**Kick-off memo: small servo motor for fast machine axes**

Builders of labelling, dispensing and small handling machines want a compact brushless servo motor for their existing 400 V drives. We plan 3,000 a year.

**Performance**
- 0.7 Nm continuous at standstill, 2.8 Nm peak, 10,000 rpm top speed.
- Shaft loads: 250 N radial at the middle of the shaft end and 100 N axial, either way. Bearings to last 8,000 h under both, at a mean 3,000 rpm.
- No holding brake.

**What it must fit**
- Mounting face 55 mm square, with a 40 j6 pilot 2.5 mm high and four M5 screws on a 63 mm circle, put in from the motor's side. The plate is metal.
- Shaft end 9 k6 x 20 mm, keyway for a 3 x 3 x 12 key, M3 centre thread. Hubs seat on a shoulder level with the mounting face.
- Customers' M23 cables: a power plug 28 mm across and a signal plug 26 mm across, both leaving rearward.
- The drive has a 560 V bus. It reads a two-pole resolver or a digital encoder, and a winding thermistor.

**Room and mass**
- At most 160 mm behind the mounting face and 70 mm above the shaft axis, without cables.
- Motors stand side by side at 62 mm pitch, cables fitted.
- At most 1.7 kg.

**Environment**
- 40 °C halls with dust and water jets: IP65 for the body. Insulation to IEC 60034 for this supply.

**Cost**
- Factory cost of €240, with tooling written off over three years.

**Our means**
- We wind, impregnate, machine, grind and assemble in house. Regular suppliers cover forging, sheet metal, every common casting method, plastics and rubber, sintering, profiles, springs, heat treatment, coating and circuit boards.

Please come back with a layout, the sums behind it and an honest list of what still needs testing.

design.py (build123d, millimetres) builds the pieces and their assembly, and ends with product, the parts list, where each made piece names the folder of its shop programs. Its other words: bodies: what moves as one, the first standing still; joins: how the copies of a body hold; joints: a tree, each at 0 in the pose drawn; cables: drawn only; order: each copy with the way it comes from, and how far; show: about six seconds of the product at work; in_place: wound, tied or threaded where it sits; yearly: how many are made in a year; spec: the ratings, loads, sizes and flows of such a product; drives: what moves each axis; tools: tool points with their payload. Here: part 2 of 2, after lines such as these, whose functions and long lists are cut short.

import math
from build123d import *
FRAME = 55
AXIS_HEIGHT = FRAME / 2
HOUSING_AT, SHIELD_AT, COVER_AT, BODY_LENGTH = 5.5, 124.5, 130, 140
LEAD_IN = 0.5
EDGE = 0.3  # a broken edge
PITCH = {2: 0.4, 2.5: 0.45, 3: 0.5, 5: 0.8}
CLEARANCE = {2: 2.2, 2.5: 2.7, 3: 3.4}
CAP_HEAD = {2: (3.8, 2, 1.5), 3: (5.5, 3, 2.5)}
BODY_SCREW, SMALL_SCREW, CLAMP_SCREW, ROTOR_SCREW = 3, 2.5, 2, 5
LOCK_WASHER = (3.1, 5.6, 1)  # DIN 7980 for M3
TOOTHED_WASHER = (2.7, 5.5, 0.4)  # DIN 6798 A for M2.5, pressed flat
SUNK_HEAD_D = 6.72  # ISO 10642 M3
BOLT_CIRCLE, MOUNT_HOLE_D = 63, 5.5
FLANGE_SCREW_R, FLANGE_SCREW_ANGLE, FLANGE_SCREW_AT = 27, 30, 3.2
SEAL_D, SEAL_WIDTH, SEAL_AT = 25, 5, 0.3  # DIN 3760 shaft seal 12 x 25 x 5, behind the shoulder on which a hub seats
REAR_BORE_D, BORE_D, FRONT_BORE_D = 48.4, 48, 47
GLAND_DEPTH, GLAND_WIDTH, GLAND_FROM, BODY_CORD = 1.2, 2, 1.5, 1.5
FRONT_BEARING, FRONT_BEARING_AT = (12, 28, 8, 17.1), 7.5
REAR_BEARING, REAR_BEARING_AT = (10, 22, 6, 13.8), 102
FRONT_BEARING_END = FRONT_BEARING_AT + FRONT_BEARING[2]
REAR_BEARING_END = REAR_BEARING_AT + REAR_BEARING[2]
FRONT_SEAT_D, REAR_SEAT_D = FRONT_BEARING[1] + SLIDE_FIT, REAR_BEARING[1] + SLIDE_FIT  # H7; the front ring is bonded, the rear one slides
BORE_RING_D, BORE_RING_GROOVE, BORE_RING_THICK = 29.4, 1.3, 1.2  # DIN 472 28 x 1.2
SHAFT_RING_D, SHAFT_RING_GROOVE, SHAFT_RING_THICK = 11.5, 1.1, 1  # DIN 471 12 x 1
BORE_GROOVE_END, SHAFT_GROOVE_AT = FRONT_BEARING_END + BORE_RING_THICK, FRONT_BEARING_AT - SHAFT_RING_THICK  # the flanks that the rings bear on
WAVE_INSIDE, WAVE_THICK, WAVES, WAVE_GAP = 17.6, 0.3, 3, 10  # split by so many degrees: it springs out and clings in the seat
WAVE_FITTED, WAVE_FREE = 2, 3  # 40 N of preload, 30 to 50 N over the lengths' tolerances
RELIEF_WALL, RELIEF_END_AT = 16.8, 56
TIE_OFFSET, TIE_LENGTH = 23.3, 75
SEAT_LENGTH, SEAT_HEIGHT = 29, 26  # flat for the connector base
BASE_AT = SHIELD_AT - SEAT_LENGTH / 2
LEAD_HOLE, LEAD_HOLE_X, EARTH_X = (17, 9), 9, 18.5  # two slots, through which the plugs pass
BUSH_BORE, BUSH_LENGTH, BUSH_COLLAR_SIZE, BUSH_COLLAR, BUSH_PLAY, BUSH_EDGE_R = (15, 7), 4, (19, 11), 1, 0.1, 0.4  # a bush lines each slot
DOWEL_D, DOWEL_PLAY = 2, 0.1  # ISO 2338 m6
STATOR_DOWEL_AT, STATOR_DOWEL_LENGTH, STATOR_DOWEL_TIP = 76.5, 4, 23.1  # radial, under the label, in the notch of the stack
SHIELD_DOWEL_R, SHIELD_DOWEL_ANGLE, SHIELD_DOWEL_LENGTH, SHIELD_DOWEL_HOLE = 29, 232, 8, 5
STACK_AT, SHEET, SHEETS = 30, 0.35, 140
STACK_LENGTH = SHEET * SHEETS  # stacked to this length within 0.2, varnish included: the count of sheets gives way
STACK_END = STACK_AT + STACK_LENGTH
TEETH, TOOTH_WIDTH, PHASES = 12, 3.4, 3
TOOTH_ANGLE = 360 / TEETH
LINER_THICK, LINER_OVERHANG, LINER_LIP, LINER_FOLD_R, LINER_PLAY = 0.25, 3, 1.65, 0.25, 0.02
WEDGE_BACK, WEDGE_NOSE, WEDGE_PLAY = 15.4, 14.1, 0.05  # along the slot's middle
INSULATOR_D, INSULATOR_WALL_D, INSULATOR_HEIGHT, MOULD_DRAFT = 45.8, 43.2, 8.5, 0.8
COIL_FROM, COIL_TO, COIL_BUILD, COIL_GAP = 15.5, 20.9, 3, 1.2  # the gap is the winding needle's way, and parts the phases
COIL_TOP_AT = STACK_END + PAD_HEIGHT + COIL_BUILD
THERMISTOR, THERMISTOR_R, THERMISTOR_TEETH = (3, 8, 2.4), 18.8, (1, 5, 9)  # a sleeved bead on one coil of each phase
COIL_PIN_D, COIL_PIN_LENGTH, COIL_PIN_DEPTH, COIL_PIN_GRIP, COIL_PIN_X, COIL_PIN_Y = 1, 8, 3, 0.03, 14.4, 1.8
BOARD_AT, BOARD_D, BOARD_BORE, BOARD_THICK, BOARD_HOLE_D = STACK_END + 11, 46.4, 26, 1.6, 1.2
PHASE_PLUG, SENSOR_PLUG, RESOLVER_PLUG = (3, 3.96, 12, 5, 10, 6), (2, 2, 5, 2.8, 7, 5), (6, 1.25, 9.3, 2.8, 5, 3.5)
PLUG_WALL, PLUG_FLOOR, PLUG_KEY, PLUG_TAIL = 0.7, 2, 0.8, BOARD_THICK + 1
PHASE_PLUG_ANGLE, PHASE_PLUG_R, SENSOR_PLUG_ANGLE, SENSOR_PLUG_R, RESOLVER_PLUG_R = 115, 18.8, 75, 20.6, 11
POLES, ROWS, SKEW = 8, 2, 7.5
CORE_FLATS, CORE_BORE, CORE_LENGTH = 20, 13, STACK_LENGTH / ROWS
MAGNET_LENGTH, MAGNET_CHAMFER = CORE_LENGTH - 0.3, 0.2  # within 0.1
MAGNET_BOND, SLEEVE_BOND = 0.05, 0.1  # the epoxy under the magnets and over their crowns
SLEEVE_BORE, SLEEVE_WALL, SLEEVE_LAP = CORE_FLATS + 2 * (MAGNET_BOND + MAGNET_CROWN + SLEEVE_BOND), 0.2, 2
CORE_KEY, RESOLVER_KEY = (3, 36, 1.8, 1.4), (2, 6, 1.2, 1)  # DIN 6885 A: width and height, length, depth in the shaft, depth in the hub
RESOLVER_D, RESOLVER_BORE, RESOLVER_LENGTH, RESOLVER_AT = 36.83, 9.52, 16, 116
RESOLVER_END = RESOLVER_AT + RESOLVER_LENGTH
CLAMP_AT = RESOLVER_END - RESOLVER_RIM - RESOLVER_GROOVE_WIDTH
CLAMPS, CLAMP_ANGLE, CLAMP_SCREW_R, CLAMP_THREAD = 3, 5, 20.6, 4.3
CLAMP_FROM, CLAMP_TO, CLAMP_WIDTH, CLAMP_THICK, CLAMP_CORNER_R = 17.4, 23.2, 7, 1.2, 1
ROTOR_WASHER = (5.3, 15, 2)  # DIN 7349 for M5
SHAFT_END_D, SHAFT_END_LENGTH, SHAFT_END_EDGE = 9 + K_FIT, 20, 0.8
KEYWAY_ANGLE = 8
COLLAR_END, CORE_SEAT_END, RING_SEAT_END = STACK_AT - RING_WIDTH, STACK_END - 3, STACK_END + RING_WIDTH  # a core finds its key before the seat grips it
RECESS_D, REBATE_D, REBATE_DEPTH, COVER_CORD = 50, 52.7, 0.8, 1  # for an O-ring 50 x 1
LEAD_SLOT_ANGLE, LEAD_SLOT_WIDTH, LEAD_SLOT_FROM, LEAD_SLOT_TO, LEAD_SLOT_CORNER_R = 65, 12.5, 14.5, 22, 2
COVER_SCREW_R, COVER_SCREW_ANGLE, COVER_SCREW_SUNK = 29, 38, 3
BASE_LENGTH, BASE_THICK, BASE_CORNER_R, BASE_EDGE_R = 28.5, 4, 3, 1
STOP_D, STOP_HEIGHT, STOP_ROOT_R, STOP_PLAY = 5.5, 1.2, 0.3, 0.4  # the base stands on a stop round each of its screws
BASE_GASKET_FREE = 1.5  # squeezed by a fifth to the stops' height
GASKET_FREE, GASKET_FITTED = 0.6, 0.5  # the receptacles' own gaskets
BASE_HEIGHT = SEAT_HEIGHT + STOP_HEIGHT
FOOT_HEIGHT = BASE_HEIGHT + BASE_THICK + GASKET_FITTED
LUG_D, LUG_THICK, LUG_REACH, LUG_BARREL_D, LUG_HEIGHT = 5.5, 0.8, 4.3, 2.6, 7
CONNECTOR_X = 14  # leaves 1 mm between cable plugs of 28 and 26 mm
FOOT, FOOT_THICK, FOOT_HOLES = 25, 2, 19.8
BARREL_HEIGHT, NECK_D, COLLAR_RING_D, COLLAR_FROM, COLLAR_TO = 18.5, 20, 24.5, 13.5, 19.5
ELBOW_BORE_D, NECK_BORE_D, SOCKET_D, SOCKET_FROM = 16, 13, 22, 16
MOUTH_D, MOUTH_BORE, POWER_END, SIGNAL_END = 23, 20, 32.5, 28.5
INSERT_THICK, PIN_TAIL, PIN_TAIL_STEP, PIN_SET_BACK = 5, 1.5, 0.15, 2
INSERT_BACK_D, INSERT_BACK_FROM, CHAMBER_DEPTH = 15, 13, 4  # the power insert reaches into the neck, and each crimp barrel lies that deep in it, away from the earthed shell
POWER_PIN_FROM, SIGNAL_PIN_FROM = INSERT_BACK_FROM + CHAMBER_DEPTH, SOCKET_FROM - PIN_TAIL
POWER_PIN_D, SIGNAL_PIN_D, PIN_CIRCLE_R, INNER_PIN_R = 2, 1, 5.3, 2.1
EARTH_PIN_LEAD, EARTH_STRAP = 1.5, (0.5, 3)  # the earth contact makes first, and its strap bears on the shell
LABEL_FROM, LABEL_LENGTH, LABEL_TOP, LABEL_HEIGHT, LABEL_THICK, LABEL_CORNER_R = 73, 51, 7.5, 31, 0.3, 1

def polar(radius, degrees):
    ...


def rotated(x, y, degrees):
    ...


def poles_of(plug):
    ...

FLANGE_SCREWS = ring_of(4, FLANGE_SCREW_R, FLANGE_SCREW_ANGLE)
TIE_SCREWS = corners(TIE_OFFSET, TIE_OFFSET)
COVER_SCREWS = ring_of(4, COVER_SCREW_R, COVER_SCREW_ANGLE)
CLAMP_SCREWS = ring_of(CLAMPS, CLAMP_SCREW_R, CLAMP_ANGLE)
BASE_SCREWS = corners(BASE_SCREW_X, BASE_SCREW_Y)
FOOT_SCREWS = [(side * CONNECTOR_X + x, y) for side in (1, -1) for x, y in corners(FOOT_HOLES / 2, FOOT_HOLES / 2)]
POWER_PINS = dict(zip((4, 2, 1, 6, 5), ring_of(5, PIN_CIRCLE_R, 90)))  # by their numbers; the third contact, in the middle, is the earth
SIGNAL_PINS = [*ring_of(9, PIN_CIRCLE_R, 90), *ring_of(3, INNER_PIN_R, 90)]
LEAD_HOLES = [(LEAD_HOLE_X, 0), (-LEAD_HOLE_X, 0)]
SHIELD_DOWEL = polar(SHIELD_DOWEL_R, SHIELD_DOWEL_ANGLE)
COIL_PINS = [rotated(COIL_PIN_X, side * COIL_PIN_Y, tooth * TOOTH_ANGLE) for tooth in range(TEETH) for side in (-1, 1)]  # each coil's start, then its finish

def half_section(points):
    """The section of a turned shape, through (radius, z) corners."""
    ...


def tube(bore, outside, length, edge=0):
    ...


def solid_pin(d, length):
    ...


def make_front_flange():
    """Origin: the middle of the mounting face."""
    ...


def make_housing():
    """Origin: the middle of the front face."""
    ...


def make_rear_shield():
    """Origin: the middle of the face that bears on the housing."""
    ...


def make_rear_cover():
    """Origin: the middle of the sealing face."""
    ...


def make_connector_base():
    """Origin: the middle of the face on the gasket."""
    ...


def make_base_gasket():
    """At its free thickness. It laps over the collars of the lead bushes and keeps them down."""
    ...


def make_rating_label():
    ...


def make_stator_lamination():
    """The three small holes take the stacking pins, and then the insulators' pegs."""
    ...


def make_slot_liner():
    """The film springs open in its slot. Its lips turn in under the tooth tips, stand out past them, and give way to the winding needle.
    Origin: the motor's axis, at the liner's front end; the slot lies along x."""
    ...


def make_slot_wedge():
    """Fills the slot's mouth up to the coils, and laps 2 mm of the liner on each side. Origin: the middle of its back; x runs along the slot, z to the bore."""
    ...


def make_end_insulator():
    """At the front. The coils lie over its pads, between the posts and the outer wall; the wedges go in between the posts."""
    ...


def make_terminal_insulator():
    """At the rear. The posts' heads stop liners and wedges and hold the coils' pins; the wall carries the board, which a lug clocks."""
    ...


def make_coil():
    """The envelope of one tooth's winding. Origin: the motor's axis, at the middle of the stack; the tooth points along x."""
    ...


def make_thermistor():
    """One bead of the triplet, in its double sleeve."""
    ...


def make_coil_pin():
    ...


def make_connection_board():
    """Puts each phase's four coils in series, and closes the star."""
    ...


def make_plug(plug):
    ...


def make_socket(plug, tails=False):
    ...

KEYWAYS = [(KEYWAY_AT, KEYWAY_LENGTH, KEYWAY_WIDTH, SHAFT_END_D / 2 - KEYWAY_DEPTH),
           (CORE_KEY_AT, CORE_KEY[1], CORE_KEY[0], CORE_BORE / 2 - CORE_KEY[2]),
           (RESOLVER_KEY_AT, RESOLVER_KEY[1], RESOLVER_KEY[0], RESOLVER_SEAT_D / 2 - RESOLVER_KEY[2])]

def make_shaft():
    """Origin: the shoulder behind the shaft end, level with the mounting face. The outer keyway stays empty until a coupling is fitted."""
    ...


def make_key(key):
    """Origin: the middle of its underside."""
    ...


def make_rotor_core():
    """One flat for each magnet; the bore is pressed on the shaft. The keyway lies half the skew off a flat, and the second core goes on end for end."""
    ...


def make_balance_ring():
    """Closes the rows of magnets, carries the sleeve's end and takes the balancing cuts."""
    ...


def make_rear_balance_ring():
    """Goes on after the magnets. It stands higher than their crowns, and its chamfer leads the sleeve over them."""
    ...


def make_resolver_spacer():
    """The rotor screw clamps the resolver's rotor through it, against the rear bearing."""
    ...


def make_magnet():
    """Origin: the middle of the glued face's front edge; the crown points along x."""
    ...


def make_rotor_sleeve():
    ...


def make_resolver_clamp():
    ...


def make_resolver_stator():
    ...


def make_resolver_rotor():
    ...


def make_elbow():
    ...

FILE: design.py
def make_mouth(end):
    r, bore = MOUTH_D / 2, MOUTH_BORE / 2
    with BuildPart() as mouth:
        revolve(half_section([(bore, SOCKET_FROM), (SOCKET_D / 2, SOCKET_FROM), (SOCKET_D / 2, COLLAR_TO), (r, COLLAR_TO), (r, end - LEAD_IN), (r - LEAD_IN, end), (bore, end)]), Axis.Z)
    return mouth.part


def earth_strap():
    """From the middle contact to the mouth's bore."""
    thick, length = EARTH_STRAP
    with BuildPart() as strap:
        with BuildSketch(Plane.XY.offset(POWER_PIN_FROM)):
            Circle(MOUTH_BORE / 2)
            Rectangle(thick, MOUTH_D, align=(Align.CENTER, Align.MAX), mode=Mode.INTERSECT)
        extrude(amount=length)
    return strap.part


def make_insert(pins, pin_d, shroud_to=None):
    """The contact carrier with its keying rib; the power insert has a chamber for each crimp barrel, lines the mouth, covers its rim, and is slit for the earth strap."""
    bore, face = MOUTH_BORE / 2, SOCKET_FROM + INSERT_THICK
    with BuildPart() as insert:
        with BuildSketch(Plane.XY.offset(SOCKET_FROM)):
            Circle(bore)
            with Locations(*pins):
                Circle(pin_d / 2, mode=Mode.SUBTRACT)
        extrude(amount=INSERT_THICK)
        if shroud_to:
            with BuildSketch(Plane.XY.offset(INSERT_BACK_FROM)):
                Circle(INSERT_BACK_D / 2)
            extrude(amount=SOCKET_FROM - INSERT_BACK_FROM)
            with BuildSketch(Plane.XY.offset(INSERT_BACK_FROM)), Locations(*pins):
                Circle(pin_d / 2 + PIN_TAIL_STEP)
            extrude(amount=CHAMBER_DEPTH + PIN_TAIL, mode=Mode.SUBTRACT)
            revolve(half_section([(bore - 1, face), (bore, face), (bore, shroud_to), (bore + 1, shroud_to), (bore + 1, shroud_to + 1, 0.4), (bore - 1, shroud_to + 1, 0.4)]), Axis.Z)
            add(earth_strap(), mode=Mode.SUBTRACT)
        with Locations((0, 1.3 - bore, face)):
            Box(1.6, 2, 5, align=(Align.CENTER, Align.CENTER, Align.MIN))
    return insert.part


def make_pin(d, tail, end):
    """A crimp contact; its barrel's shoulder bears on the insert."""
    barrel, shoulder, tip = d / 2 + PIN_TAIL_STEP, tail + PIN_TAIL, end - PIN_SET_BACK
    with BuildPart() as pin:
        revolve(half_section([(0, tail), (barrel, tail), (barrel, shoulder), (d / 2, shoulder), (d / 2, tip, 0.4 * d), (0, tip)]), Axis.Z)
    return pin.part


def make_earth_pin():
    with BuildPart() as pin:
        add(make_pin(POWER_PIN_D, POWER_PIN_FROM, POWER_END + EARTH_PIN_LEAD))
        add(earth_strap())
    return pin.part


def make_connector_gasket():
    with BuildPart() as gasket:
        with BuildSketch():
            RectangleRounded(FOOT, FOOT, (FOOT - FOOT_HOLES) / 2)
            Circle(ELBOW_BORE_D / 2, mode=Mode.SUBTRACT)
            with GridLocations(FOOT_HOLES, FOOT_HOLES, 2, 2):
                Circle(CLEARANCE[SMALL_SCREW] / 2, mode=Mode.SUBTRACT)
        extrude(amount=GASKET_FREE)
    return gasket.part


def make_lead_bush():
    """Origin: the middle of the collar's face under the gasket; z points into the housing."""
    with BuildPart() as bush:
        for size, height in ((BUSH_COLLAR_SIZE, BUSH_COLLAR), (LEAD_HOLE, BUSH_LENGTH)):
            with BuildSketch():
                SlotOverall(*(v - BUSH_PLAY for v in size), rotation=90)
            extrude(amount=height, taper=MOULD_DRAFT)
        with BuildSketch():
            SlotOverall(*BUSH_BORE, rotation=90)
        extrude(amount=BUSH_LENGTH, taper=-MOULD_DRAFT, mode=Mode.SUBTRACT)
        fillet(bush.faces().sort_by(Axis.Z)[-1].inner_wires()[0].edges(), BUSH_EDGE_R)
    return bush.part


def make_earth_lug():
    """A ring terminal whose barrel is bent upright."""
    with BuildPart() as lug:
        with BuildSketch():
            Circle(LUG_D / 2)
            Rectangle(LUG_REACH, LUG_BARREL_D - 0.4, align=(Align.MAX, Align.CENTER))
            Circle(1.6, mode=Mode.SUBTRACT)
        extrude(amount=LUG_THICK)
        with Locations((-LUG_REACH, 0)):
            Cylinder(LUG_BARREL_D / 2, LUG_HEIGHT, align=(Align.CENTER, Align.CENTER, Align.MIN))
    return lug.part


# Standard parts

def ball_radius(bore, outside):
    return 0.145 * (outside - bore)


def make_inner_ring(bore, outside, width, shoulder):
    with BuildPart() as ring:
        add(tube(bore, shoulder, width, EDGE))
        with Locations((0, 0, width / 2)):
            Torus((bore + outside) / 4, ball_radius(bore, outside) + 0.05, mode=Mode.SUBTRACT)
    return ring.part


def make_outer_ring(bore, outside, width, shoulder):
    """With both seals, which lie below the ring's faces, and its row of balls as one ring in the inner ring's groove"""
    r, land, lip = outside / 2, outside / 2 - 2.2, shoulder / 2 + 0.1
    with BuildPart() as ring:
        revolve(half_section([(lip, EDGE), (land, EDGE), (land, 0), (r - EDGE, 0), (r, EDGE), (r, width - EDGE), (r - EDGE, width),
                              (land, width), (land, width - EDGE), (lip, width - EDGE)]), Axis.Z)
        with Locations((0, 0, width / 2)):
            Torus((bore + outside) / 4, ball_radius(bore, outside))
    return ring.part


def make_bore_ring():
    """DIN 472, as it sits in its groove."""
    r = BORE_RING_D / 2
    with BuildPart() as ring:
        with BuildSketch():
            Circle(r)
            with Locations((0.5, 0)):
                Circle(r - 2.4, mode=Mode.SUBTRACT)
            with PolarLocations(r - 2.5, 2, -20, 80):
                Circle(2.2)
                Circle(1, mode=Mode.SUBTRACT)
            Rectangle(r, 4.4, align=(Align.MIN, Align.CENTER), mode=Mode.SUBTRACT)
        extrude(amount=BORE_RING_THICK)
    return ring.part


def make_shaft_ring():
    """DIN 471, as it sits in its groove."""
    r = SHAFT_RING_D / 2
    with BuildPart() as ring:
        with BuildSketch():
            with Locations((-0.3, 0)):
                Circle(r + 1.5)
            with PolarLocations(r + 1.7, 2, -17, 68):
                Circle(1.6)
                Circle(0.85, mode=Mode.SUBTRACT)
            Circle(r, mode=Mode.SUBTRACT)
            Rectangle(2 * r, 1.4, align=(Align.MIN, Align.CENTER), mode=Mode.SUBTRACT)
        extrude(amount=SHAFT_RING_THICK)
    return ring.part


def make_wave_washer():
    """At its free height, about z = 0."""
    height = lambda angle: (WAVE_FREE - WAVE_THICK) / 2 * math.sin(math.radians(WAVES * angle)) - WAVE_THICK / 2
    angles = [WAVE_GAP / 2 + (360 - WAVE_GAP) * k / 40 for k in range(41)]
    rim = lambda d: Edge.make_spline([Vector(*polar(d / 2, angle), height(angle)) for angle in angles], parameters=angles)
    with BuildPart() as washer:
        add(Solid.extrude(Face.make_surface_from_curves(rim(REAR_SEAT_D), rim(WAVE_INSIDE)), (0, 0, WAVE_THICK)))
    return washer.part


def make_shaft_seal():
    """The closed face looks outward; rim and lip are drawn at their free sizes."""
    r, lip = SEAL_D / 2 + 0.1, FRONT_BEARING[0] / 2 - 0.3
    with BuildPart() as seal:
        revolve(half_section([(r, 0, 0.4), (r, SEAL_WIDTH), (r - 1.3, SEAL_WIDTH), (r - 1.3, 1.3), (lip + 3.5, 1.3), (lip + 1.9, 2.6), (lip + 1.9, 4.4),
                              (lip + 0.7, 4.4), (lip, 3.2), (lip + 0.4, 1.9), (lip + 3, 0, 2)]), Axis.Z)
    return seal.part


def make_o_ring(middle_d, cord):
    with BuildPart() as ring:
        Torus(middle_d / 2, cord / 2)
    return ring.part


def shank(thread, length):
    """(radius, z) from a screw's tip up its chamfer."""
    edge = 0.7 * PITCH[thread]
    return [(0, -length), (thread / 2 - edge, -length), (thread / 2, edge - length)]


def make_cap_screw(thread, length):
    head, height, key = CAP_HEAD[thread]
    with BuildPart() as screw:
        revolve(half_section([*shank(thread, length), (thread / 2, 0), (head / 2, 0), (head / 2, height, thread / 10), (0, height)]), Axis.Z)
        with BuildSketch(Plane.XY.offset(height)):
            RegularPolygon(key / 2, 6, major_radius=False)
        extrude(amount=-0.55 * height, mode=Mode.SUBTRACT)
    return screw.part


def make_sunk_screw(length):
    with BuildPart() as screw:
        revolve(half_section([*shank(BODY_SCREW, length), (BODY_SCREW / 2, (BODY_SCREW - SUNK_HEAD_D) / 2), (SUNK_HEAD_D / 2, 0), (0, 0)]), Axis.Z)
        with BuildSketch():
            RegularPolygon(1, 6, major_radius=False)
        extrude(amount=-1.3, mode=Mode.SUBTRACT)
    return screw.part


def make_pan_screw(length):
    head, height = 5, 2.1  # ISO 7045 M2.5
    with BuildPart() as screw:
        revolve(half_section([*shank(SMALL_SCREW, length), (SMALL_SCREW / 2, 0), (head / 2, 0), (head / 2, height, 1.2), (0, height)]), Axis.Z)
        with BuildSketch(Plane.XY.offset(height)):
            Rectangle(2.6, 0.6)
            Rectangle(0.6, 2.6)
        extrude(amount=-1.3, mode=Mode.SUBTRACT)
    return screw.part


def make_button_screw(length):
    head, height, key = 9.5, 2.75, 3  # ISO 7380 M5
    with BuildPart() as screw:
        revolve(half_section([*shank(ROTOR_SCREW, length), (ROTOR_SCREW / 2, 0), (head / 2, 0), (head / 2, 0.4), (3.6, 2.2, 2), (1.9, height), (0, height)]), Axis.Z)
        with BuildSketch(Plane.XY.offset(height)):
            RegularPolygon(key / 2, 6, major_radius=False)
        extrude(amount=-2, mode=Mode.SUBTRACT)
    return screw.part


# Places

def axial(station, turn=0, x=0, y=0):
    """On the motor's axis or beside it, with z to the rear."""
    return Location(Plane((0, station, AXIS_HEIGHT), x_dir=(-1, 0, 0), z_dir=(0, 1, 0))) * Rot(0, 0, turn) * Pos(x, y)


def on_rotor(station, turn=0, x=0):
    return axial(station, KEYWAY_ANGLE + turn, x)


def on_top(height, x=0, y=0):
    """Upright over the housing's seat, from its middle."""
    return Pos(x, BASE_AT + y, AXIS_HEIGHT + height)


def in_barrel(side, x=0, y=0):
    """In the power (1) or the signal (-1) receptacle, with z to its mouth."""
    return axial(BASE_AT, 0, x - side * CONNECTOR_X, y + FOOT_HEIGHT + BARREL_HEIGHT)


def in_keyway(middle, length, width, floor):
    return on_rotor(middle) * Location(Plane((0, floor, 0), x_dir=(0, 0, 1), z_dir=(0, 1, 0)))


def magnet_angle(k):
    return (k // POLES - 0.5) * SKEW + k * 360 / POLES


FORWARD = Rot(180, 0, 0)
ACROSS_SLOT = Location(Plane((0, 0, 0), x_dir=(0, 0, 1), z_dir=(-1, 0, 0)))
SQUEEZE, BASE_SQUEEZE = (GASKET_FREE - GASKET_FITTED) / 2, (BASE_GASKET_FREE - STOP_HEIGHT) / 2
GLAND_MIDDLE = GLAND_FROM + GLAND_WIDTH / 2
PHASE_SOCKET = axial(BOARD_AT + BOARD_THICK, PHASE_PLUG_ANGLE, PHASE_PLUG_R)
SENSOR_SOCKET = axial(BOARD_AT, SENSOR_PLUG_ANGLE, SENSOR_PLUG_R)
RESOLVER_SOCKET = axial(RESOLVER_END + RESOLVER_PLUG[3] / 2 + PLUG_WALL, LEAD_SLOT_ANGLE, RESOLVER_PLUG_R) * Rot(0, 90, 0)
MATED = Pos(0, 0, PLUG_FLOOR)

if __name__ == "__main__":
    lamination, liner, wedge, coil = make_stator_lamination(), make_slot_liner(), make_slot_wedge(), make_coil()
    coil_pin, thermistor = make_coil_pin(), make_thermistor()
    core, magnet, clamp, bush = make_rotor_core(), make_magnet(), make_resolver_clamp(), make_lead_bush()
    elbow, connector_gasket = make_elbow(), make_connector_gasket()
    power_pin, signal_pin = make_pin(POWER_PIN_D, POWER_PIN_FROM, POWER_END), make_pin(SIGNAL_PIN_D, SIGNAL_PIN_FROM, SIGNAL_END)
    flange_screw, tie_screw, cover_screw = (make_cap_screw(BODY_SCREW, length) for length in (10, TIE_LENGTH, 12))
    clamp_screw, base_screw, foot_screw = make_cap_screw(CLAMP_SCREW, 5), make_sunk_screw(10), make_pan_screw(6)
    lock_washer, toothed_washer = tube(*LOCK_WASHER), tube(*TOOTHED_WASHER)
    label_place = Location(Plane((FRAME / 2, LABEL_FROM + LABEL_LENGTH / 2, AXIS_HEIGHT + LABEL_TOP - LABEL_HEIGHT / 2), x_dir=(0, 1, 0), z_dir=(1, 0, 0)))
    assembly = Compound(children=[
        axial(HOUSING_AT) * make_housing(),  # Housing-1
        axial(0) * make_front_flange(),  # Front flange-1
        axial(SHIELD_AT) * make_rear_shield(),  # Rear shield-1
        axial(COVER_AT) * make_rear_cover(),  # Rear cover-1
        label_place * make_rating_label(),  # Rating label-1
        *[axial(FLANGE_SCREW_AT, 0, x, y) * FORWARD * flange_screw for x, y in FLANGE_SCREWS],  # Flange screw
        *[axial(RELIEF_END_AT, 0, x, y) * FORWARD * lock_washer for x, y in TIE_SCREWS],  # Corner washer
        *[axial(RELIEF_END_AT - LOCK_WASHER[2], 0, x, y) * FORWARD * tie_screw for x, y in TIE_SCREWS],  # Corner screw
        *[axial(BODY_LENGTH - COVER_SCREW_SUNK, 0, x, y) * cover_screw for x, y in COVER_SCREWS],  # Cover screw
        axial(STATOR_DOWEL_AT, 180, STATOR_DOWEL_TIP) * Rot(0, 90, 0) * solid_pin(DOWEL_D, STATOR_DOWEL_LENGTH),  # Stator dowel-1
        axial(SHIELD_AT - SHIELD_DOWEL_LENGTH / 2, 0, *SHIELD_DOWEL) * solid_pin(DOWEL_D, SHIELD_DOWEL_LENGTH),  # Shield dowel-1
        axial(HOUSING_AT + GLAND_MIDDLE) * make_o_ring(FRONT_BORE_D - GLAND_DEPTH, BODY_CORD),  # Flange O-ring-1
        axial(SHIELD_AT - GLAND_MIDDLE) * make_o_ring(REAR_BORE_D - GLAND_DEPTH, BODY_CORD),  # Body O-ring-1
        axial(COVER_AT - REBATE_DEPTH / 2) * make_o_ring(RECESS_D + COVER_CORD, COVER_CORD),  # Cover O-ring-1
        *[axial(STACK_AT + k * SHEET) * lamination for k in range(SHEETS)],  # Stator lamination
        *[axial(STACK_AT - LINER_OVERHANG, (k + 0.5) * TOOTH_ANGLE) * liner for k in range(TEETH)],  # Slot liner
        *[axial(STACK_AT + STACK_LENGTH / 2, (k + 0.5) * TOOTH_ANGLE, WEDGE_BACK) * ACROSS_SLOT * wedge for k in range(TEETH)],  # Slot wedge
        axial(STACK_AT) * FORWARD * make_end_insulator(),  # End insulator-1
        axial(STACK_END) * make_terminal_insulator(),  # Terminal insulator-1
        *[axial(STACK_END + INSULATOR_HEIGHT - COIL_PIN_DEPTH, 0, x, y) * coil_pin for x, y in COIL_PINS],  # Coil pin
        *[axial(STACK_AT + STACK_LENGTH / 2, k * TOOTH_ANGLE) * coil for k in range(TEETH)],  # Coil
        *[axial(COIL_TOP_AT, tooth * TOOTH_ANGLE, THERMISTOR_R) * thermistor for tooth in THERMISTOR_TEETH],  # Thermistor
        axial(BOARD_AT) * make_connection_board(),  # Connection board-1
        PHASE_SOCKET * make_socket(PHASE_PLUG, tails=True),  # Phase socket-1
        PHASE_SOCKET * MATED * make_plug(PHASE_PLUG),  # Phase plug-1
        SENSOR_SOCKET * make_socket(SENSOR_PLUG),  # Sensor socket-1
        SENSOR_SOCKET * MATED * make_plug(SENSOR_PLUG),  # Sensor plug-1
        on_rotor(0) * make_shaft(),  # Shaft-1
        on_rotor(COLLAR_END) * make_balance_ring(),  # Balance ring-1
        on_rotor(STACK_END) * make_rear_balance_ring(),  # Rear balance ring-1
        in_keyway(*KEYWAYS[1]) * make_key(CORE_KEY),  # Core key-1
        in_keyway(*KEYWAYS[2]) * make_key(RESOLVER_KEY),  # Resolver key-1
        on_rotor(STACK_AT, 90 - SKEW / 2) * core,  # Rotor core-1
        on_rotor(STACK_END, 90 + SKEW / 2) * FORWARD * core,  # Rotor core-2
        *[on_rotor(STACK_AT + (k // POLES + 0.5) * CORE_LENGTH - MAGNET_LENGTH / 2, magnet_angle(k), CORE_FLATS / 2 + MAGNET_BOND) * magnet for k in range(ROWS * POLES)],  # Magnet
        on_rotor(STACK_AT - SLEEVE_LAP) * make_rotor_sleeve(),  # Rotor sleeve-1
        axial(FRONT_BEARING_AT) * make_inner_ring(*FRONT_BEARING),  # Front bearing inner ring-1
        axial(FRONT_BEARING_AT) * make_outer_ring(*FRONT_BEARING),  # Front bearing outer ring-1
        axial(REAR_BEARING_AT) * make_inner_ring(*REAR_BEARING),  # Rear bearing inner ring-1
        axial(REAR_BEARING_AT) * make_outer_ring(*REAR_BEARING),  # Rear bearing outer ring-1
        axial(FRONT_BEARING_END) * make_bore_ring(),  # Bore retaining ring-1
        on_rotor(SHAFT_GROOVE_AT) * make_shaft_ring(),  # Shaft retaining ring-1
        axial(SEAL_AT) * make_shaft_seal(),  # Shaft seal-1
        axial(REAR_BEARING_END + WAVE_FITTED / 2) * make_wave_washer(),  # Wave washer-1
        on_rotor(REAR_BEARING_END) * make_resolver_spacer(),  # Resolver spacer-1
        on_rotor(RESOLVER_AT, 90) * make_resolver_rotor(),  # Resolver rotor-1
        axial(RESOLVER_AT) * make_resolver_stator(),  # Resolver stator-1
        RESOLVER_SOCKET * make_socket(RESOLVER_PLUG),  # Resolver socket-1
        RESOLVER_SOCKET * MATED * make_plug(RESOLVER_PLUG),  # Resolver plug-1
        on_rotor(RESOLVER_END) * tube(*ROTOR_WASHER),  # Rotor washer-1
        on_rotor(RESOLVER_END + ROTOR_WASHER[2]) * make_button_screw(10),  # Rotor screw-1
        *[axial(CLAMP_AT, CLAMP_ANGLE + k * 360 / CLAMPS, CLAMP_SCREW_R) * clamp for k in range(CLAMPS)],  # Resolver clamp
        *[axial(CLAMP_AT + CLAMP_THICK, 0, x, y) * clamp_screw for x, y in CLAMP_SCREWS],  # Clamp screw
        *[on_top(SEAT_HEIGHT, x, y) * FORWARD * bush for x, y in LEAD_HOLES],  # Lead bush
        on_top(SEAT_HEIGHT, EARTH_X) * make_earth_lug(),  # Earth lug-1
        on_top(SEAT_HEIGHT + LUG_THICK, EARTH_X) * lock_washer,  # Earth washer-1
        on_top(SEAT_HEIGHT + LUG_THICK + LOCK_WASHER[2], EARTH_X) * make_cap_screw(BODY_SCREW, 6),  # Earth screw-1
        on_top(SEAT_HEIGHT - BASE_SQUEEZE) * make_base_gasket(),  # Base gasket-1
        on_top(BASE_HEIGHT) * make_connector_base(),  # Connector base-1
        *[on_top(BASE_HEIGHT + BASE_THICK, x, y) * base_screw for x, y in BASE_SCREWS],  # Base screw
        *[on_top(BASE_HEIGHT + BASE_THICK - SQUEEZE, side * CONNECTOR_X) * connector_gasket for side in (1, -1)],  # Connector gasket
        on_top(FOOT_HEIGHT, CONNECTOR_X) * elbow,  # Power elbow-1
        in_barrel(1) * make_mouth(POWER_END),  # Power mouth-1
        in_barrel(1) * make_insert([(0, 0), *POWER_PINS.values()], POWER_PIN_D, POWER_END),  # Power insert-1
        *[in_barrel(1, x, y) * power_pin for x, y in POWER_PINS.values()],  # Power pin
        in_barrel(1) * make_earth_pin(),  # Earth pin-1
        on_top(FOOT_HEIGHT, -CONNECTOR_X) * elbow,  # Signal elbow-1
        in_barrel(-1) * make_mouth(SIGNAL_END),  # Signal mouth-1
        in_barrel(-1) * make_insert(SIGNAL_PINS, SIGNAL_PIN_D),  # Signal insert-1
        *[in_barrel(-1, x, y) * signal_pin for x, y in SIGNAL_PINS],  # Signal pin
        *[on_top(FOOT_HEIGHT + FOOT_THICK, x, y) * toothed_washer for x, y in FOOT_SCREWS],  # Connector washer
        *[on_top(FOOT_HEIGHT + FOOT_THICK + TOOTHED_WASHER[2], x, y) * foot_screw for x, y in FOOT_SCREWS],  # Connector screw
    ])


# Wiring. A waypoint is [body, place, direction].

TO_REAR, TO_FRONT, UP = [0, 1, 0], [0, -1, 0], [0, 0, 1]
PTC_LEAD = {"d": 0.8, "finish": "white plastic"}  # PTFE, in two layers


def spot(radius, angle, station, direction, aside=0):
    x, y = rotated(radius, aside, angle)
    return ["frame", [-x, station, AXIS_HEIGHT + y], direction]


def heading(angle):
    x, y = polar(1, angle)
    return [-x, 0, y]


def coil_end(tooth, side):
    """A coil's start (-1) or finish (1), from its rear head over the post to the pin that it is wrapped on."""
    angle = tooth * TOOTH_ANGLE
    return {"d": 0.4, "finish": "copper",
            "through": [spot(COIL_FROM + 1.2, angle, COIL_TOP_AT, TO_REAR, side * 0.9),
                        spot(COIL_PIN_X + COIL_PIN_D / 2, angle, STACK_END + INSULATOR_HEIGHT + 0.5, heading(angle + 180), side * COIL_PIN_Y)]}


def over_coils(angle):
    """Running round between the coil heads and the board."""
    return spot(THERMISTOR_R + 1.4, angle, COIL_TOP_AT + 0.8, heading(angle + 90))


def bead_end(tooth, side):
    angle = tooth * TOOTH_ANGLE
    return spot(THERMISTOR_R, angle, COIL_TOP_AT + 0.8, heading(angle + 90), side * THERMISTOR[1] / 2)

def thermistor_chain():
    """From the sensor's socket once round the stator, through the three beads in series, and back."""
    last, first, second = THERMISTOR_TEETH
    pole = lambda k, direction: spot(SENSOR_PLUG_R, SENSOR_PLUG_ANGLE, BOARD_AT, direction, poles_of(SENSOR_PLUG)[k])
    link = lambda a, b: [bead_end(a, 1), *[over_coils((a + k) * TOOTH_ANGLE) for k in (1, 2, 3)], bead_end(b, -1)]
    runs = [[pole(1, TO_FRONT), over_coils(SENSOR_PLUG_ANGLE + 15), over_coils((first - 1) * TOOTH_ANGLE), bead_end(first, -1)], link(first, second), link(second, last),
            [bead_end(last, 1), over_coils(SENSOR_PLUG_ANGLE - 15), pole(0, TO_REAR)]]
    return [{**PTC_LEAD, "through": run} for run in runs]


def rising(x, y, height):
    return ["frame", [x, BASE_AT + y, AXIS_HEIGHT + height], UP]


def through_base(x, y):
    """Up through the lead bush, both gaskets and the base's window."""
    return [rising(x, y, SEAT_HEIGHT - 2), rising(x, y, FOOT_HEIGHT + 2)]


def to_pin(side, pin):
    """Up the elbow and along its neck to a contact's barrel."""
    x, z = side * CONNECTOR_X - pin[0], AXIS_HEIGHT + FOOT_HEIGHT + BARREL_HEIGHT + pin[1]
    tail = POWER_PIN_FROM if side == 1 else SIGNAL_PIN_FROM
    return [["frame", [x, BASE_AT + ELBOW_BORE_D / 2 - 0.5, z], TO_REAR], ["frame", [x, BASE_AT + tail, z], TO_REAR]]


def phase_lead(k, colour, pin):
    back = BOARD_AT + BOARD_THICK + PLUG_FLOOR + PHASE_PLUG[4]
    return {"d": 1.4, "finish": colour,
            "through": [spot(PHASE_PLUG_R, PHASE_PLUG_ANGLE, back, TO_REAR, poles_of(PHASE_PLUG)[k]),
                        *through_base(LEAD_HOLE_X + (k - 1) * 1.6, 0), *to_pin(1, POWER_PINS[pin])]}


def resolver_lead(k, colour):
    back, aside, run = RESOLVER_PLUG_R + PLUG_FLOOR + RESOLVER_PLUG[4], poles_of(RESOLVER_PLUG)[k], LEAD_SLOT_TO - 1.6
    station = RESOLVER_END + RESOLVER_PLUG[3] / 2 + PLUG_WALL
    return {"d": 0.7, "finish": colour,
            "through": [spot(back, LEAD_SLOT_ANGLE, station, heading(LEAD_SLOT_ANGLE), aside), spot(run, LEAD_SLOT_ANGLE, station - (run - back), TO_FRONT, aside),
                        spot(run, LEAD_SLOT_ANGLE, RESOLVER_AT, TO_FRONT, aside), *through_base((k - 2.5) * 0.8 - LEAD_HOLE_X, 1), *to_pin(-1, SIGNAL_PINS[k + 2])]}


def thermistor_lead(k):
    back = BOARD_AT + PLUG_FLOOR + SENSOR_PLUG[4]
    return {**PTC_LEAD, "through": [spot(SENSOR_PLUG_R, SENSOR_PLUG_ANGLE, back, TO_REAR, poles_of(SENSOR_PLUG)[k]),
                                    *through_base(k - LEAD_HOLE_X, -2), *to_pin(-1, SIGNAL_PINS[k])]}


def copies(name, count, first=1):
    return [f"{name}-{k}" for k in range(first, first + count)]


def put(names, way, travel):
    return {"put": [names] if isinstance(names, str) else names, "from": way, "travel": travel}


def made(folder, material, finish, **more):
    return {"folder": folder, "material": material, "finish": finish, **more}


def bought(name, material, finish, grams, **more):
    return {"bought": name, "material": material, "finish": finish, "grams": grams, **more}


CASTING, BLACK = "aluminium A380", "#151517 paint"
POWER = "M23 angled power receptacle, 5 pins + earth bonded to the shell, 630 V 28 A, IP67"
SIGNAL = "M23 angled signal receptacle, 12 pins, 160 V 7 A, IP67"
RESOLVER = "frameless brushless resolver, size 15, 2 poles, 7 V 10 kHz 50 mA, ratio 0.5, with keyway and 6-pole socket"
HOT_RUNNING = "FKM seals and polyurea grease for 160 C"  # the housing may reach 125 C before the thermistors trip
FRONT_BALLS, REAR_BALLS = f"deep groove ball bearing 6001-2RS C3, 12 x 28 x 8, {HOT_RUNNING}", f"deep groove ball bearing 6900-2RS C3, 10 x 22 x 6, {HOT_RUNNING}"
MOULDING = "PPS-GF40"
SPRING_WASHER = "lock washer DIN 7980 for M3, 3.1 x 5.6 x 1"
LAMINATIONS, MAGNETS = copies("Stator lamination", SHEETS), copies("Magnet", ROWS * POLES)
RINGS, CORES, PINS = ["Balance ring-1", "Rear balance ring-1"], copies("Rotor core", ROWS), copies("Coil pin", len(COIL_PINS))

product = {
    "name": "Brushless AC servo motor, 55 mm flange, with resolver",
    "yearly": 3000,
    "pieces": {
        "Housing": made("housing", "aluminium 6063-T6", BLACK),
        "Front flange": made("front_flange", CASTING, "aluminium"),
        "Rear shield": made("rear_shield", CASTING, BLACK),
        "Rear cover": made("rear_cover", CASTING, BLACK),
        "Connector base": made("connector_base", CASTING, BLACK),
        "Base gasket": made("base_gasket", "silicone", "black rubber"),  # 40 Shore A
        "Rating label": made("rating_label", "PET", "#55575a plastic"),
        "Stator lamination": made("stator_lamination", "electrical steel M270-35A", "steel"),
        "Slot liner": made("slot_liner", "PPSU", "#e9e4d2 plastic", flexible=True),
        "Slot wedge": made("slot_wedge", MOULDING, "#b8935a plastic"),
        "End insulator": made("end_insulator", MOULDING, "#b8935a plastic"),
        "Terminal insulator": made("terminal_insulator", MOULDING, "#b8935a plastic"),
        "Lead bush": made("lead_bush", MOULDING, "#b8935a plastic"),
        "Connection board": made("connection_board", "FR4", "green plastic"),
        "Shaft": made("shaft", "steel C45", "steel"),
        "Rotor core": made("rotor_core", "free-cutting steel 11SMnPb30", "steel"),
        "Balance ring": made("balance_ring", "brass C360", "brass"),
        "Rear balance ring": made("rear_balance_ring", "brass C360", "brass"),
        "Resolver spacer": made("resolver_spacer", "free-cutting steel 11SMnPb30", "steel"),
        "Resolver clamp": made("resolver_clamp", "stainless spring steel 301", "stainless steel"),
        "Coil": bought("enamelled copper winding wire 0.355 mm, grade 2, class H, 68 turns", "copper", "copper", 7.7),
        "Coil pin": bought("knurled terminal pin 1 x 8, tinned", "phosphor bronze", "tin", 0.055),
        "Thermistor": bought("triplet PTC thermistor 150 C, DIN 44082, beads and leads with reinforced insulation, tested at 4 kV", "ceramic", "#2a4f9c plastic", 0.1),
        "Phase socket": bought("keyed board socket, 3 poles, 3.96 mm pitch, 600 V 7 A, 150 C", "LCP", "black plastic", 0.9),
        "Phase plug": bought("keyed crimp plug with friction lock, 3 poles, 3.96 mm pitch, 600 V 7 A, 150 C", "LCP", "white plastic", 1),
        "Sensor socket": bought("keyed crimp socket, 2 poles, 2 mm pitch, 250 V 2 A, 150 C", "LCP", "black plastic", 0.2),
        "Sensor plug": bought("keyed crimp plug with friction lock, 2 poles, 2 mm pitch, 250 V 2 A, 150 C", "LCP", "white plastic", 0.15),
        "Resolver plug": bought("keyed crimp plug with friction lock, 6 poles, 1.25 mm pitch, 125 V 1 A, 150 C", "LCP", "white plastic", 0.2),
        "Magnet": bought("NdFeB N38UH loaf magnet 24.2 x 8.2 x 2.5, 180 C, nickel plated", "NdFeB", "nickel", 3.1),
        "Rotor sleeve": bought("glass-epoxy tube, bore 25.3, wall 0.2, 53 long", "glass fibre epoxy", "#c9c48a plastic", 1.6),
        "Core key": bought("parallel key DIN 6885 A 3 x 3 x 36", "steel C45", "steel", 2.5),
        "Resolver key": bought("parallel key DIN 6885 A 2 x 2 x 6", "steel C45", "steel", 0.2),
        "Stator dowel": {"bought": f"ISO2338 {DOWEL_D}x{STATOR_DOWEL_LENGTH}"},
        "Shield dowel": {"bought": f"ISO2338 {DOWEL_D}x{SHIELD_DOWEL_LENGTH}"},
        "Front bearing inner ring": bought(FRONT_BALLS, "bearing steel 100Cr6", "steel", 6),
        "Front bearing outer ring": bought(FRONT_BALLS, "bearing steel 100Cr6", "steel", 16),
        "Rear bearing inner ring": bought(REAR_BALLS, "bearing steel 100Cr6", "steel", 2.5),
        "Rear bearing outer ring": bought(REAR_BALLS, "bearing steel 100Cr6", "steel", 7),
        "Bore retaining ring": bought("DIN 472 circlip 28 x 1.2", "spring steel", "blackened steel", 1.8, flexible=True),
        "Shaft retaining ring": bought("DIN 471 circlip 12 x 1", "spring steel", "blackened steel", 0.5, flexible=True),
        "Wave washer": bought("split wave spring washer that clings in a 22 mm bearing seat, 22 x 17.6 x 0.3", "spring steel", "blackened steel", 0.3, flexible=True),
        "Shaft seal": bought("rotary shaft seal DIN 3760 A 12 x 25 x 5, FKM", "rubber FKM", "#2b2826 rubber", 2.5),
        "Flange O-ring": {"bought": "ORING 44x1.5", "material": "rubber FKM"},
        "Body O-ring": {"bought": "ORING 45x1.5", "material": "rubber FKM"},
        "Cover O-ring": {"bought": "ORING 50x1", "material": "rubber FKM"},
        "Resolver stator": bought(RESOLVER, "steel", "steel", 60),
        "Resolver rotor": bought(RESOLVER, "steel", "#8a5a32 plastic", 25),
        "Resolver socket": bought(RESOLVER, "LCP", "black plastic", 0.3),
        "Rotor washer": bought("heavy washer DIN 7349 for M5, 5.3 x 15 x 2", "steel", "zinc steel", 2.4),
        # Corner, earth and connector screws have lock washers; all other screws go in with medium-strength threadlocker
        "Rotor screw": {"bought": "ISO7380 M5x10"},
        "Flange screw": {"bought": "ISO4762 M3x10", "finish": "stainless steel"},
        "Corner screw": {"bought": f"ISO4762 M3x{TIE_LENGTH}", "finish": "blackened steel"},
        "Corner washer": bought(SPRING_WASHER, "spring steel", "blackened steel", 0.1),
        "Cover screw": {"bought": "ISO4762 M3x12", "finish": "blackened steel"},
        "Clamp screw": {"bought": "ISO4762 M2x5"},
        "Base screw": {"bought": "ISO10642 M3x10"},
        "Connector screw": {"bought": "ISO7045 M2.5x6", "finish": "blackened steel"},
        "Connector washer": bought("toothed lock washer DIN 6798 A for M2.5, 2.7 x 5.5 x 0.4", "spring steel", "blackened steel", 0.04),
        "Earth screw": {"bought": "ISO4762 M3x6"},
        "Earth washer": bought(SPRING_WASHER, "spring steel", "zinc steel", 0.1),
        "Earth lug": bought("crimp ring terminal M3 for 0.5 to 1 mm2, bent 90 degrees", "copper", "tin", 0.5),
        "Connector gasket": bought("flat gasket for an M23 receptacle's 25 mm flange, FKM", "rubber FKM", "black rubber", 0.3),
        "Power elbow": bought(POWER, "zinc", "#1d1d20 paint", 55),
        "Power mouth": bought(POWER, "brass", "nickel", 12),
        "Power insert": bought(POWER, "PA6-GF30 V0", "#6fa9c6 plastic", 3),
        "Power pin": bought(POWER, "brass", "gold", 0.45),
        "Earth pin": bought(POWER, "brass", "gold", 0.65),
        "Signal elbow": bought(SIGNAL, "zinc", "#1d1d20 paint", 55),
        "Signal mouth": bought(SIGNAL, "brass", "nickel", 9),
        "Signal insert": bought(SIGNAL, "PA6-GF30 V0", "#3d6f7c plastic", 2),
        "Signal pin": bought(SIGNAL, "brass", "gold", 0.1),
    },
    "bodies": {
        "frame": ["Housing-1"],
        "rotor": ["Shaft-1", *RINGS, "Core key-1", *CORES, *MAGNETS, "Rotor sleeve-1", "Front bearing inner ring-1", "Resolver key-1",
                  "Rear bearing inner ring-1", "Shaft retaining ring-1", "Resolver spacer-1", "Resolver rotor-1", "Rotor washer-1", "Rotor screw-1"],
    },
    "joins": [
        *[[a, b, "glue"] for a, b in zip(LAMINATIONS, LAMINATIONS[1:])],  # bonding varnish
        *[[sheet, "Housing-1", "press"] for sheet in (LAMINATIONS[0], LAMINATIONS[SHEETS // 2], LAMINATIONS[-1])],
        *[[dowel, "Housing-1", "press"] for dowel in ("Stator dowel-1", "Shield dowel-1")],  # with sealant
        # Class H resin, drawn in under vacuum, fills the slots, bonds all that lies in them and coats pins and board; it is no piece of its own
        *[[f"Coil-{k}", part, "glue"] for k in range(1, TEETH + 1) for part in ("End insulator-1", "Terminal insulator-1", f"Slot liner-{k}")],
        *[[f"Slot wedge-{k}", f"Slot liner-{k}", "glue"] for k in range(1, TEETH + 1)],
        *[[bead, f"Coil-{tooth + 1}", "glue"] for bead, tooth in zip(copies("Thermistor", PHASES), THERMISTOR_TEETH)],
        ["Sensor socket-1", "Connection board-1", "glue"],
        *[[pin, "Terminal insulator-1", "press"] for pin in PINS],
        *[[part, "Connection board-1", "solder"] for part in (*PINS, "Phase socket-1")],
        *[[f"{name} plug-1", f"{name} socket-1", "press"] for name in ("Phase", "Sensor", "Resolver")],
        *[[part, "Shaft-1", "press"] for part in (*RINGS, *CORES, "Front bearing inner ring-1", "Rear bearing inner ring-1")],
        *[[magnet, CORES[k // POLES], "glue"] for k, magnet in enumerate(MAGNETS)],
        *[[ring, core, "glue"] for ring, core in zip(RINGS, CORES)],  # the magnets' epoxy, which holds when the hot brass eases its grip
        *[["Rotor sleeve-1", ring, "glue"] for ring in RINGS],  # and to the magnets' crowns
        ["Front bearing outer ring-1", "Front flange-1", "glue"],  # retaining compound for 180 C: no end float, and no creep in the hot seat
        ["Wave washer-1", "Rear shield-1", "press"],
        ["Bore retaining ring-1", "Front flange-1", "snap"],
        ["Shaft retaining ring-1", "Shaft-1", "snap"],
        ["Shaft seal-1", "Front flange-1", "press"],
        ["Rating label-1", "Housing-1", "glue"],
    ],
    "joints": [{"name": "shaft", "type": "hinge", "on": "frame", "moves": "rotor", "at": [0, FRONT_BEARING_AT + FRONT_BEARING[2] / 2, AXIS_HEIGHT], "axis": [0, 1, 0]}],
    # Hot, the winding gives 0.7 Nm at 1.4 A, and 2.8 Nm at 6.2 A, where the teeth begin to saturate; 10,000 rpm takes 370 V. No gearing, no brake.
    # A phase has 6.1 ohms cold; the 50 W lost at stall pass through stack and housing to the air and the mounting plate.
    "drives": [{"joint": "shaft", "by": ["Coil-1", "Magnet-1"], "rated": 0.7, "peak": 2.8, "speed": 60000, "brake": False}],
    "tools": [{"on": "Shaft-1", "at": [0, -SHAFT_END_LENGTH / 2, AXIS_HEIGHT], "payload_kg": 25}],  # the shaft's radial rating of 250 N
    # Rails, all from the servo drive in its cabinet, which also holds the fuses, the current limit, the overtemperature trip and safe torque off:
    #   U, V, W: PWM from a 560 V bus, 1.4 A (6.2 A peak); power pins 1, 2, 6; 0.5 mm2 leads to the phase plug, and by the board to coils 4, 5, 6; coils 1, 2, 3 end in the star
    #   earth: the middle, leading contact, strapped to the shell; 0.5 mm2 lead to the lug on the housing's bare seat. The base stands on that seat with bare stops,
    #     and toothed washers bite through the screws' oxide and the paint of both receptacles' feet, which also earths the cables' screens
    #   power pins 4 and 5 are kept free for a brake
    #   resolver excitation: 7 V, 10 kHz, 50 mA; signal pins 3, 4. Its sine and cosine, 3.5 V: signal pins 5 to 8, to the drive's resolver input. All six by the resolver plug
    #   thermistors, in series: 2.5 V, 1 mA; by the sensor plug to signal pins 1, 2, and the drive's temperature input. They touch no copper of the board
    # Both receptacles are wired on the bench, with PTFE leads; 30 mm of slack for plugging lies in the elbows and is not drawn
    "cables": [
        *[coil_end(tooth, side) for tooth in range(TEETH) for side in (-1, 1)],
        phase_lead(0, "black plastic", 1),
        phase_lead(1, "red plastic", 2),
        phase_lead(2, "blue plastic", 6),
        {"d": 1.4, "finish": "#7fb62c plastic", "through": [rising(EARTH_X - LUG_REACH, 0, SEAT_HEIGHT + LUG_HEIGHT), rising(EARTH_X - LUG_REACH, 0, FOOT_HEIGHT + 10), *to_pin(1, (0, 0))]},
        *[resolver_lead(k, f"{colour} plastic") for k, colour in enumerate(("#e88a8a", "#f1e9a0", "red", "black", "yellow", "blue"))],
        *thermistor_chain(),
        thermistor_lead(0),
        thermistor_lead(1),
    ],
    "order": [
        {"group": "stator", "steps": [
            {"put": LAMINATIONS[:1]},
            *[put(sheet, TO_REAR, 5) for sheet in LAMINATIONS[1:]],
            put(copies("Slot liner", TEETH), TO_REAR, 53),
            put("End insulator-1", TO_FRONT, 10),
            put("Terminal insulator-1", TO_REAR, 10),
            put(PINS, TO_REAR, 10),
            {"put": copies("Coil", TEETH), "in_place": "wound"},
            put(copies("Slot wedge", TEETH), TO_FRONT, 61),
            put(copies("Thermistor", PHASES), TO_REAR, 10),
            put("Connection board-1", TO_REAR, 10),
            put(["Phase socket-1", "Sensor socket-1"], TO_REAR, 10)]},  # both are capped, and the bore plugged by a mandrel, while the resin goes in
        {"group": "rotor", "steps": [
            {"put": ["Shaft-1"]},
            put("Balance ring-1", TO_REAR, 120),
            put("Core key-1", heading(KEYWAY_ANGLE + 90), 10),
            *[put(core, TO_REAR, 120) for core in CORES],
            *[put(magnet, heading(KEYWAY_ANGLE + magnet_angle(k)), 10) for k, magnet in enumerate(MAGNETS)],
            put("Rear balance ring-1", TO_REAR, 60),
            put("Rotor sleeve-1", TO_REAR, 120),
            put(["Rear bearing inner ring-1", "Rear bearing outer ring-1"], TO_REAR, 45),
            put("Resolver spacer-1", TO_REAR, 35),
            put("Resolver key-1", heading(KEYWAY_ANGLE + 90), 10)]},
        {"group": "drive end", "steps": [
            {"put": ["Front flange-1"]},
            put(["Front bearing inner ring-1", "Front bearing outer ring-1"], TO_REAR, 20),
            put("Bore retaining ring-1", TO_REAR, 10),
            put("@rotor", TO_REAR, 45),
            put("Shaft retaining ring-1", TO_FRONT, 30),
            put("Shaft seal-1", TO_FRONT, 30),
            put("Flange O-ring-1", TO_REAR, 135)]},
        {"group": "shield", "steps": [
            {"put": ["Rear shield-1"]},
            put("Body O-ring-1", TO_FRONT, 30),
            put("Wave washer-1", TO_FRONT, 20)]},
        {"group": "housing", "steps": [
            {"put": ["Housing-1"]},
            put("Stator dowel-1", [1, 0, 0], 10),
            put("Shield dowel-1", TO_REAR, 10)]},
        {"put": ["@stator"]},
        put("@housing", TO_FRONT, 108),  # hot, over the stator on its mandrel
        put(copies("Lead bush", 2), UP, 10),
        put("Base gasket-1", UP, 15),
        put("Connector base-1", UP, 15),
        put(copies("Base screw", 4), UP, 15),
        put(copies("Connector gasket", 2), UP, 10),  # before the earth lug, whose lead runs through the gasket
        put("Earth lug-1", UP, 10),
        put("Earth washer-1", UP, 10),
        put("Earth screw-1", UP, 15),
        # The plugs drop through the bushes as each receptacle comes down, and are mated through the housing's open rear end.
        put(["Power elbow-1", "Power mouth-1", "Power insert-1", "Earth pin-1", *copies("Power pin", len(POWER_PINS))], UP, 15),
        put(["Signal elbow-1", "Signal mouth-1", "Signal insert-1", *copies("Signal pin", len(SIGNAL_PINS))], UP, 40),
        put(copies("Connector washer", len(FOOT_SCREWS)), UP, 40),
        put(copies("Connector screw", len(FOOT_SCREWS)), UP, 40),
        put(["Phase plug-1", "Sensor plug-1"], TO_REAR, 35),
        put("@shield", TO_REAR, 45),  # the resolver's plug is led back through its slot first
        put(copies("Corner washer", 4), TO_FRONT, 55),
        put(copies("Corner screw", 4), TO_FRONT, 130),
        # On a slide that holds flange and housing in line. A mandrel, screwed into the shaft's tail, runs in the shield's neck and takes the magnets' pull.
        put("@drive end", TO_FRONT, 127),
        put(copies("Flange screw", 4), TO_FRONT, 20),
        put(["Resolver stator-1", "Resolver rotor-1", "Resolver socket-1"], TO_REAR, 25),
        put("Rotor washer-1", TO_REAR, 10),
        put("Rotor screw-1", TO_REAR, 15),
        *[{"put": [f"Resolver clamp-{k + 1}"], "path": [[1.1 * v for v in heading(CLAMP_ANGLE + k * 360 / CLAMPS)], [0, 15, 0]]} for k in range(CLAMPS)],
        put(copies("Clamp screw", CLAMPS), TO_REAR, 20),
        {"put": ["Resolver plug-1"], "path": [[5 * v for v in heading(LEAD_SLOT_ANGLE)], [0, 15, 0]]},
        put("Cover O-ring-1", TO_REAR, 15),
        put("Rear cover-1", TO_REAR, 20),
        put(copies("Cover screw", 4), TO_REAR, 20),
        put("Rating label-1", [1, 0, 0], 10),
    ],
    "show": [{"move": {"shaft": 90}, "seconds": 0.8}, {"move": {"shaft": 180}, "seconds": 0.8},
             {"move": {"shaft": 1080}, "seconds": 2.6, "steady": True}, {"move": {"shaft": 0}, "seconds": 1.8}],
    "spec": {
        "grams": 1400,
        "size": [FRAME, None, None],
        "volts": 400,
        "ip": 65,
        "mates": [["Front flange-1", f"PCD {BOLT_CIRCLE}"], ["Shaft-1", "M3"]],
        "loads": [{"on": "Shaft-1", "newtons": 250, "way": [0, 0, -1], "at": [0, -SHAFT_END_LENGTH / 2, AXIS_HEIGHT]},
                  {"on": "Shaft-1", "newtons": 100, "way": TO_REAR, "at": [0, -SHAFT_END_LENGTH, AXIS_HEIGHT]},
                  {"joint": "shaft", "newton_metres": 2.8}],
    },
}
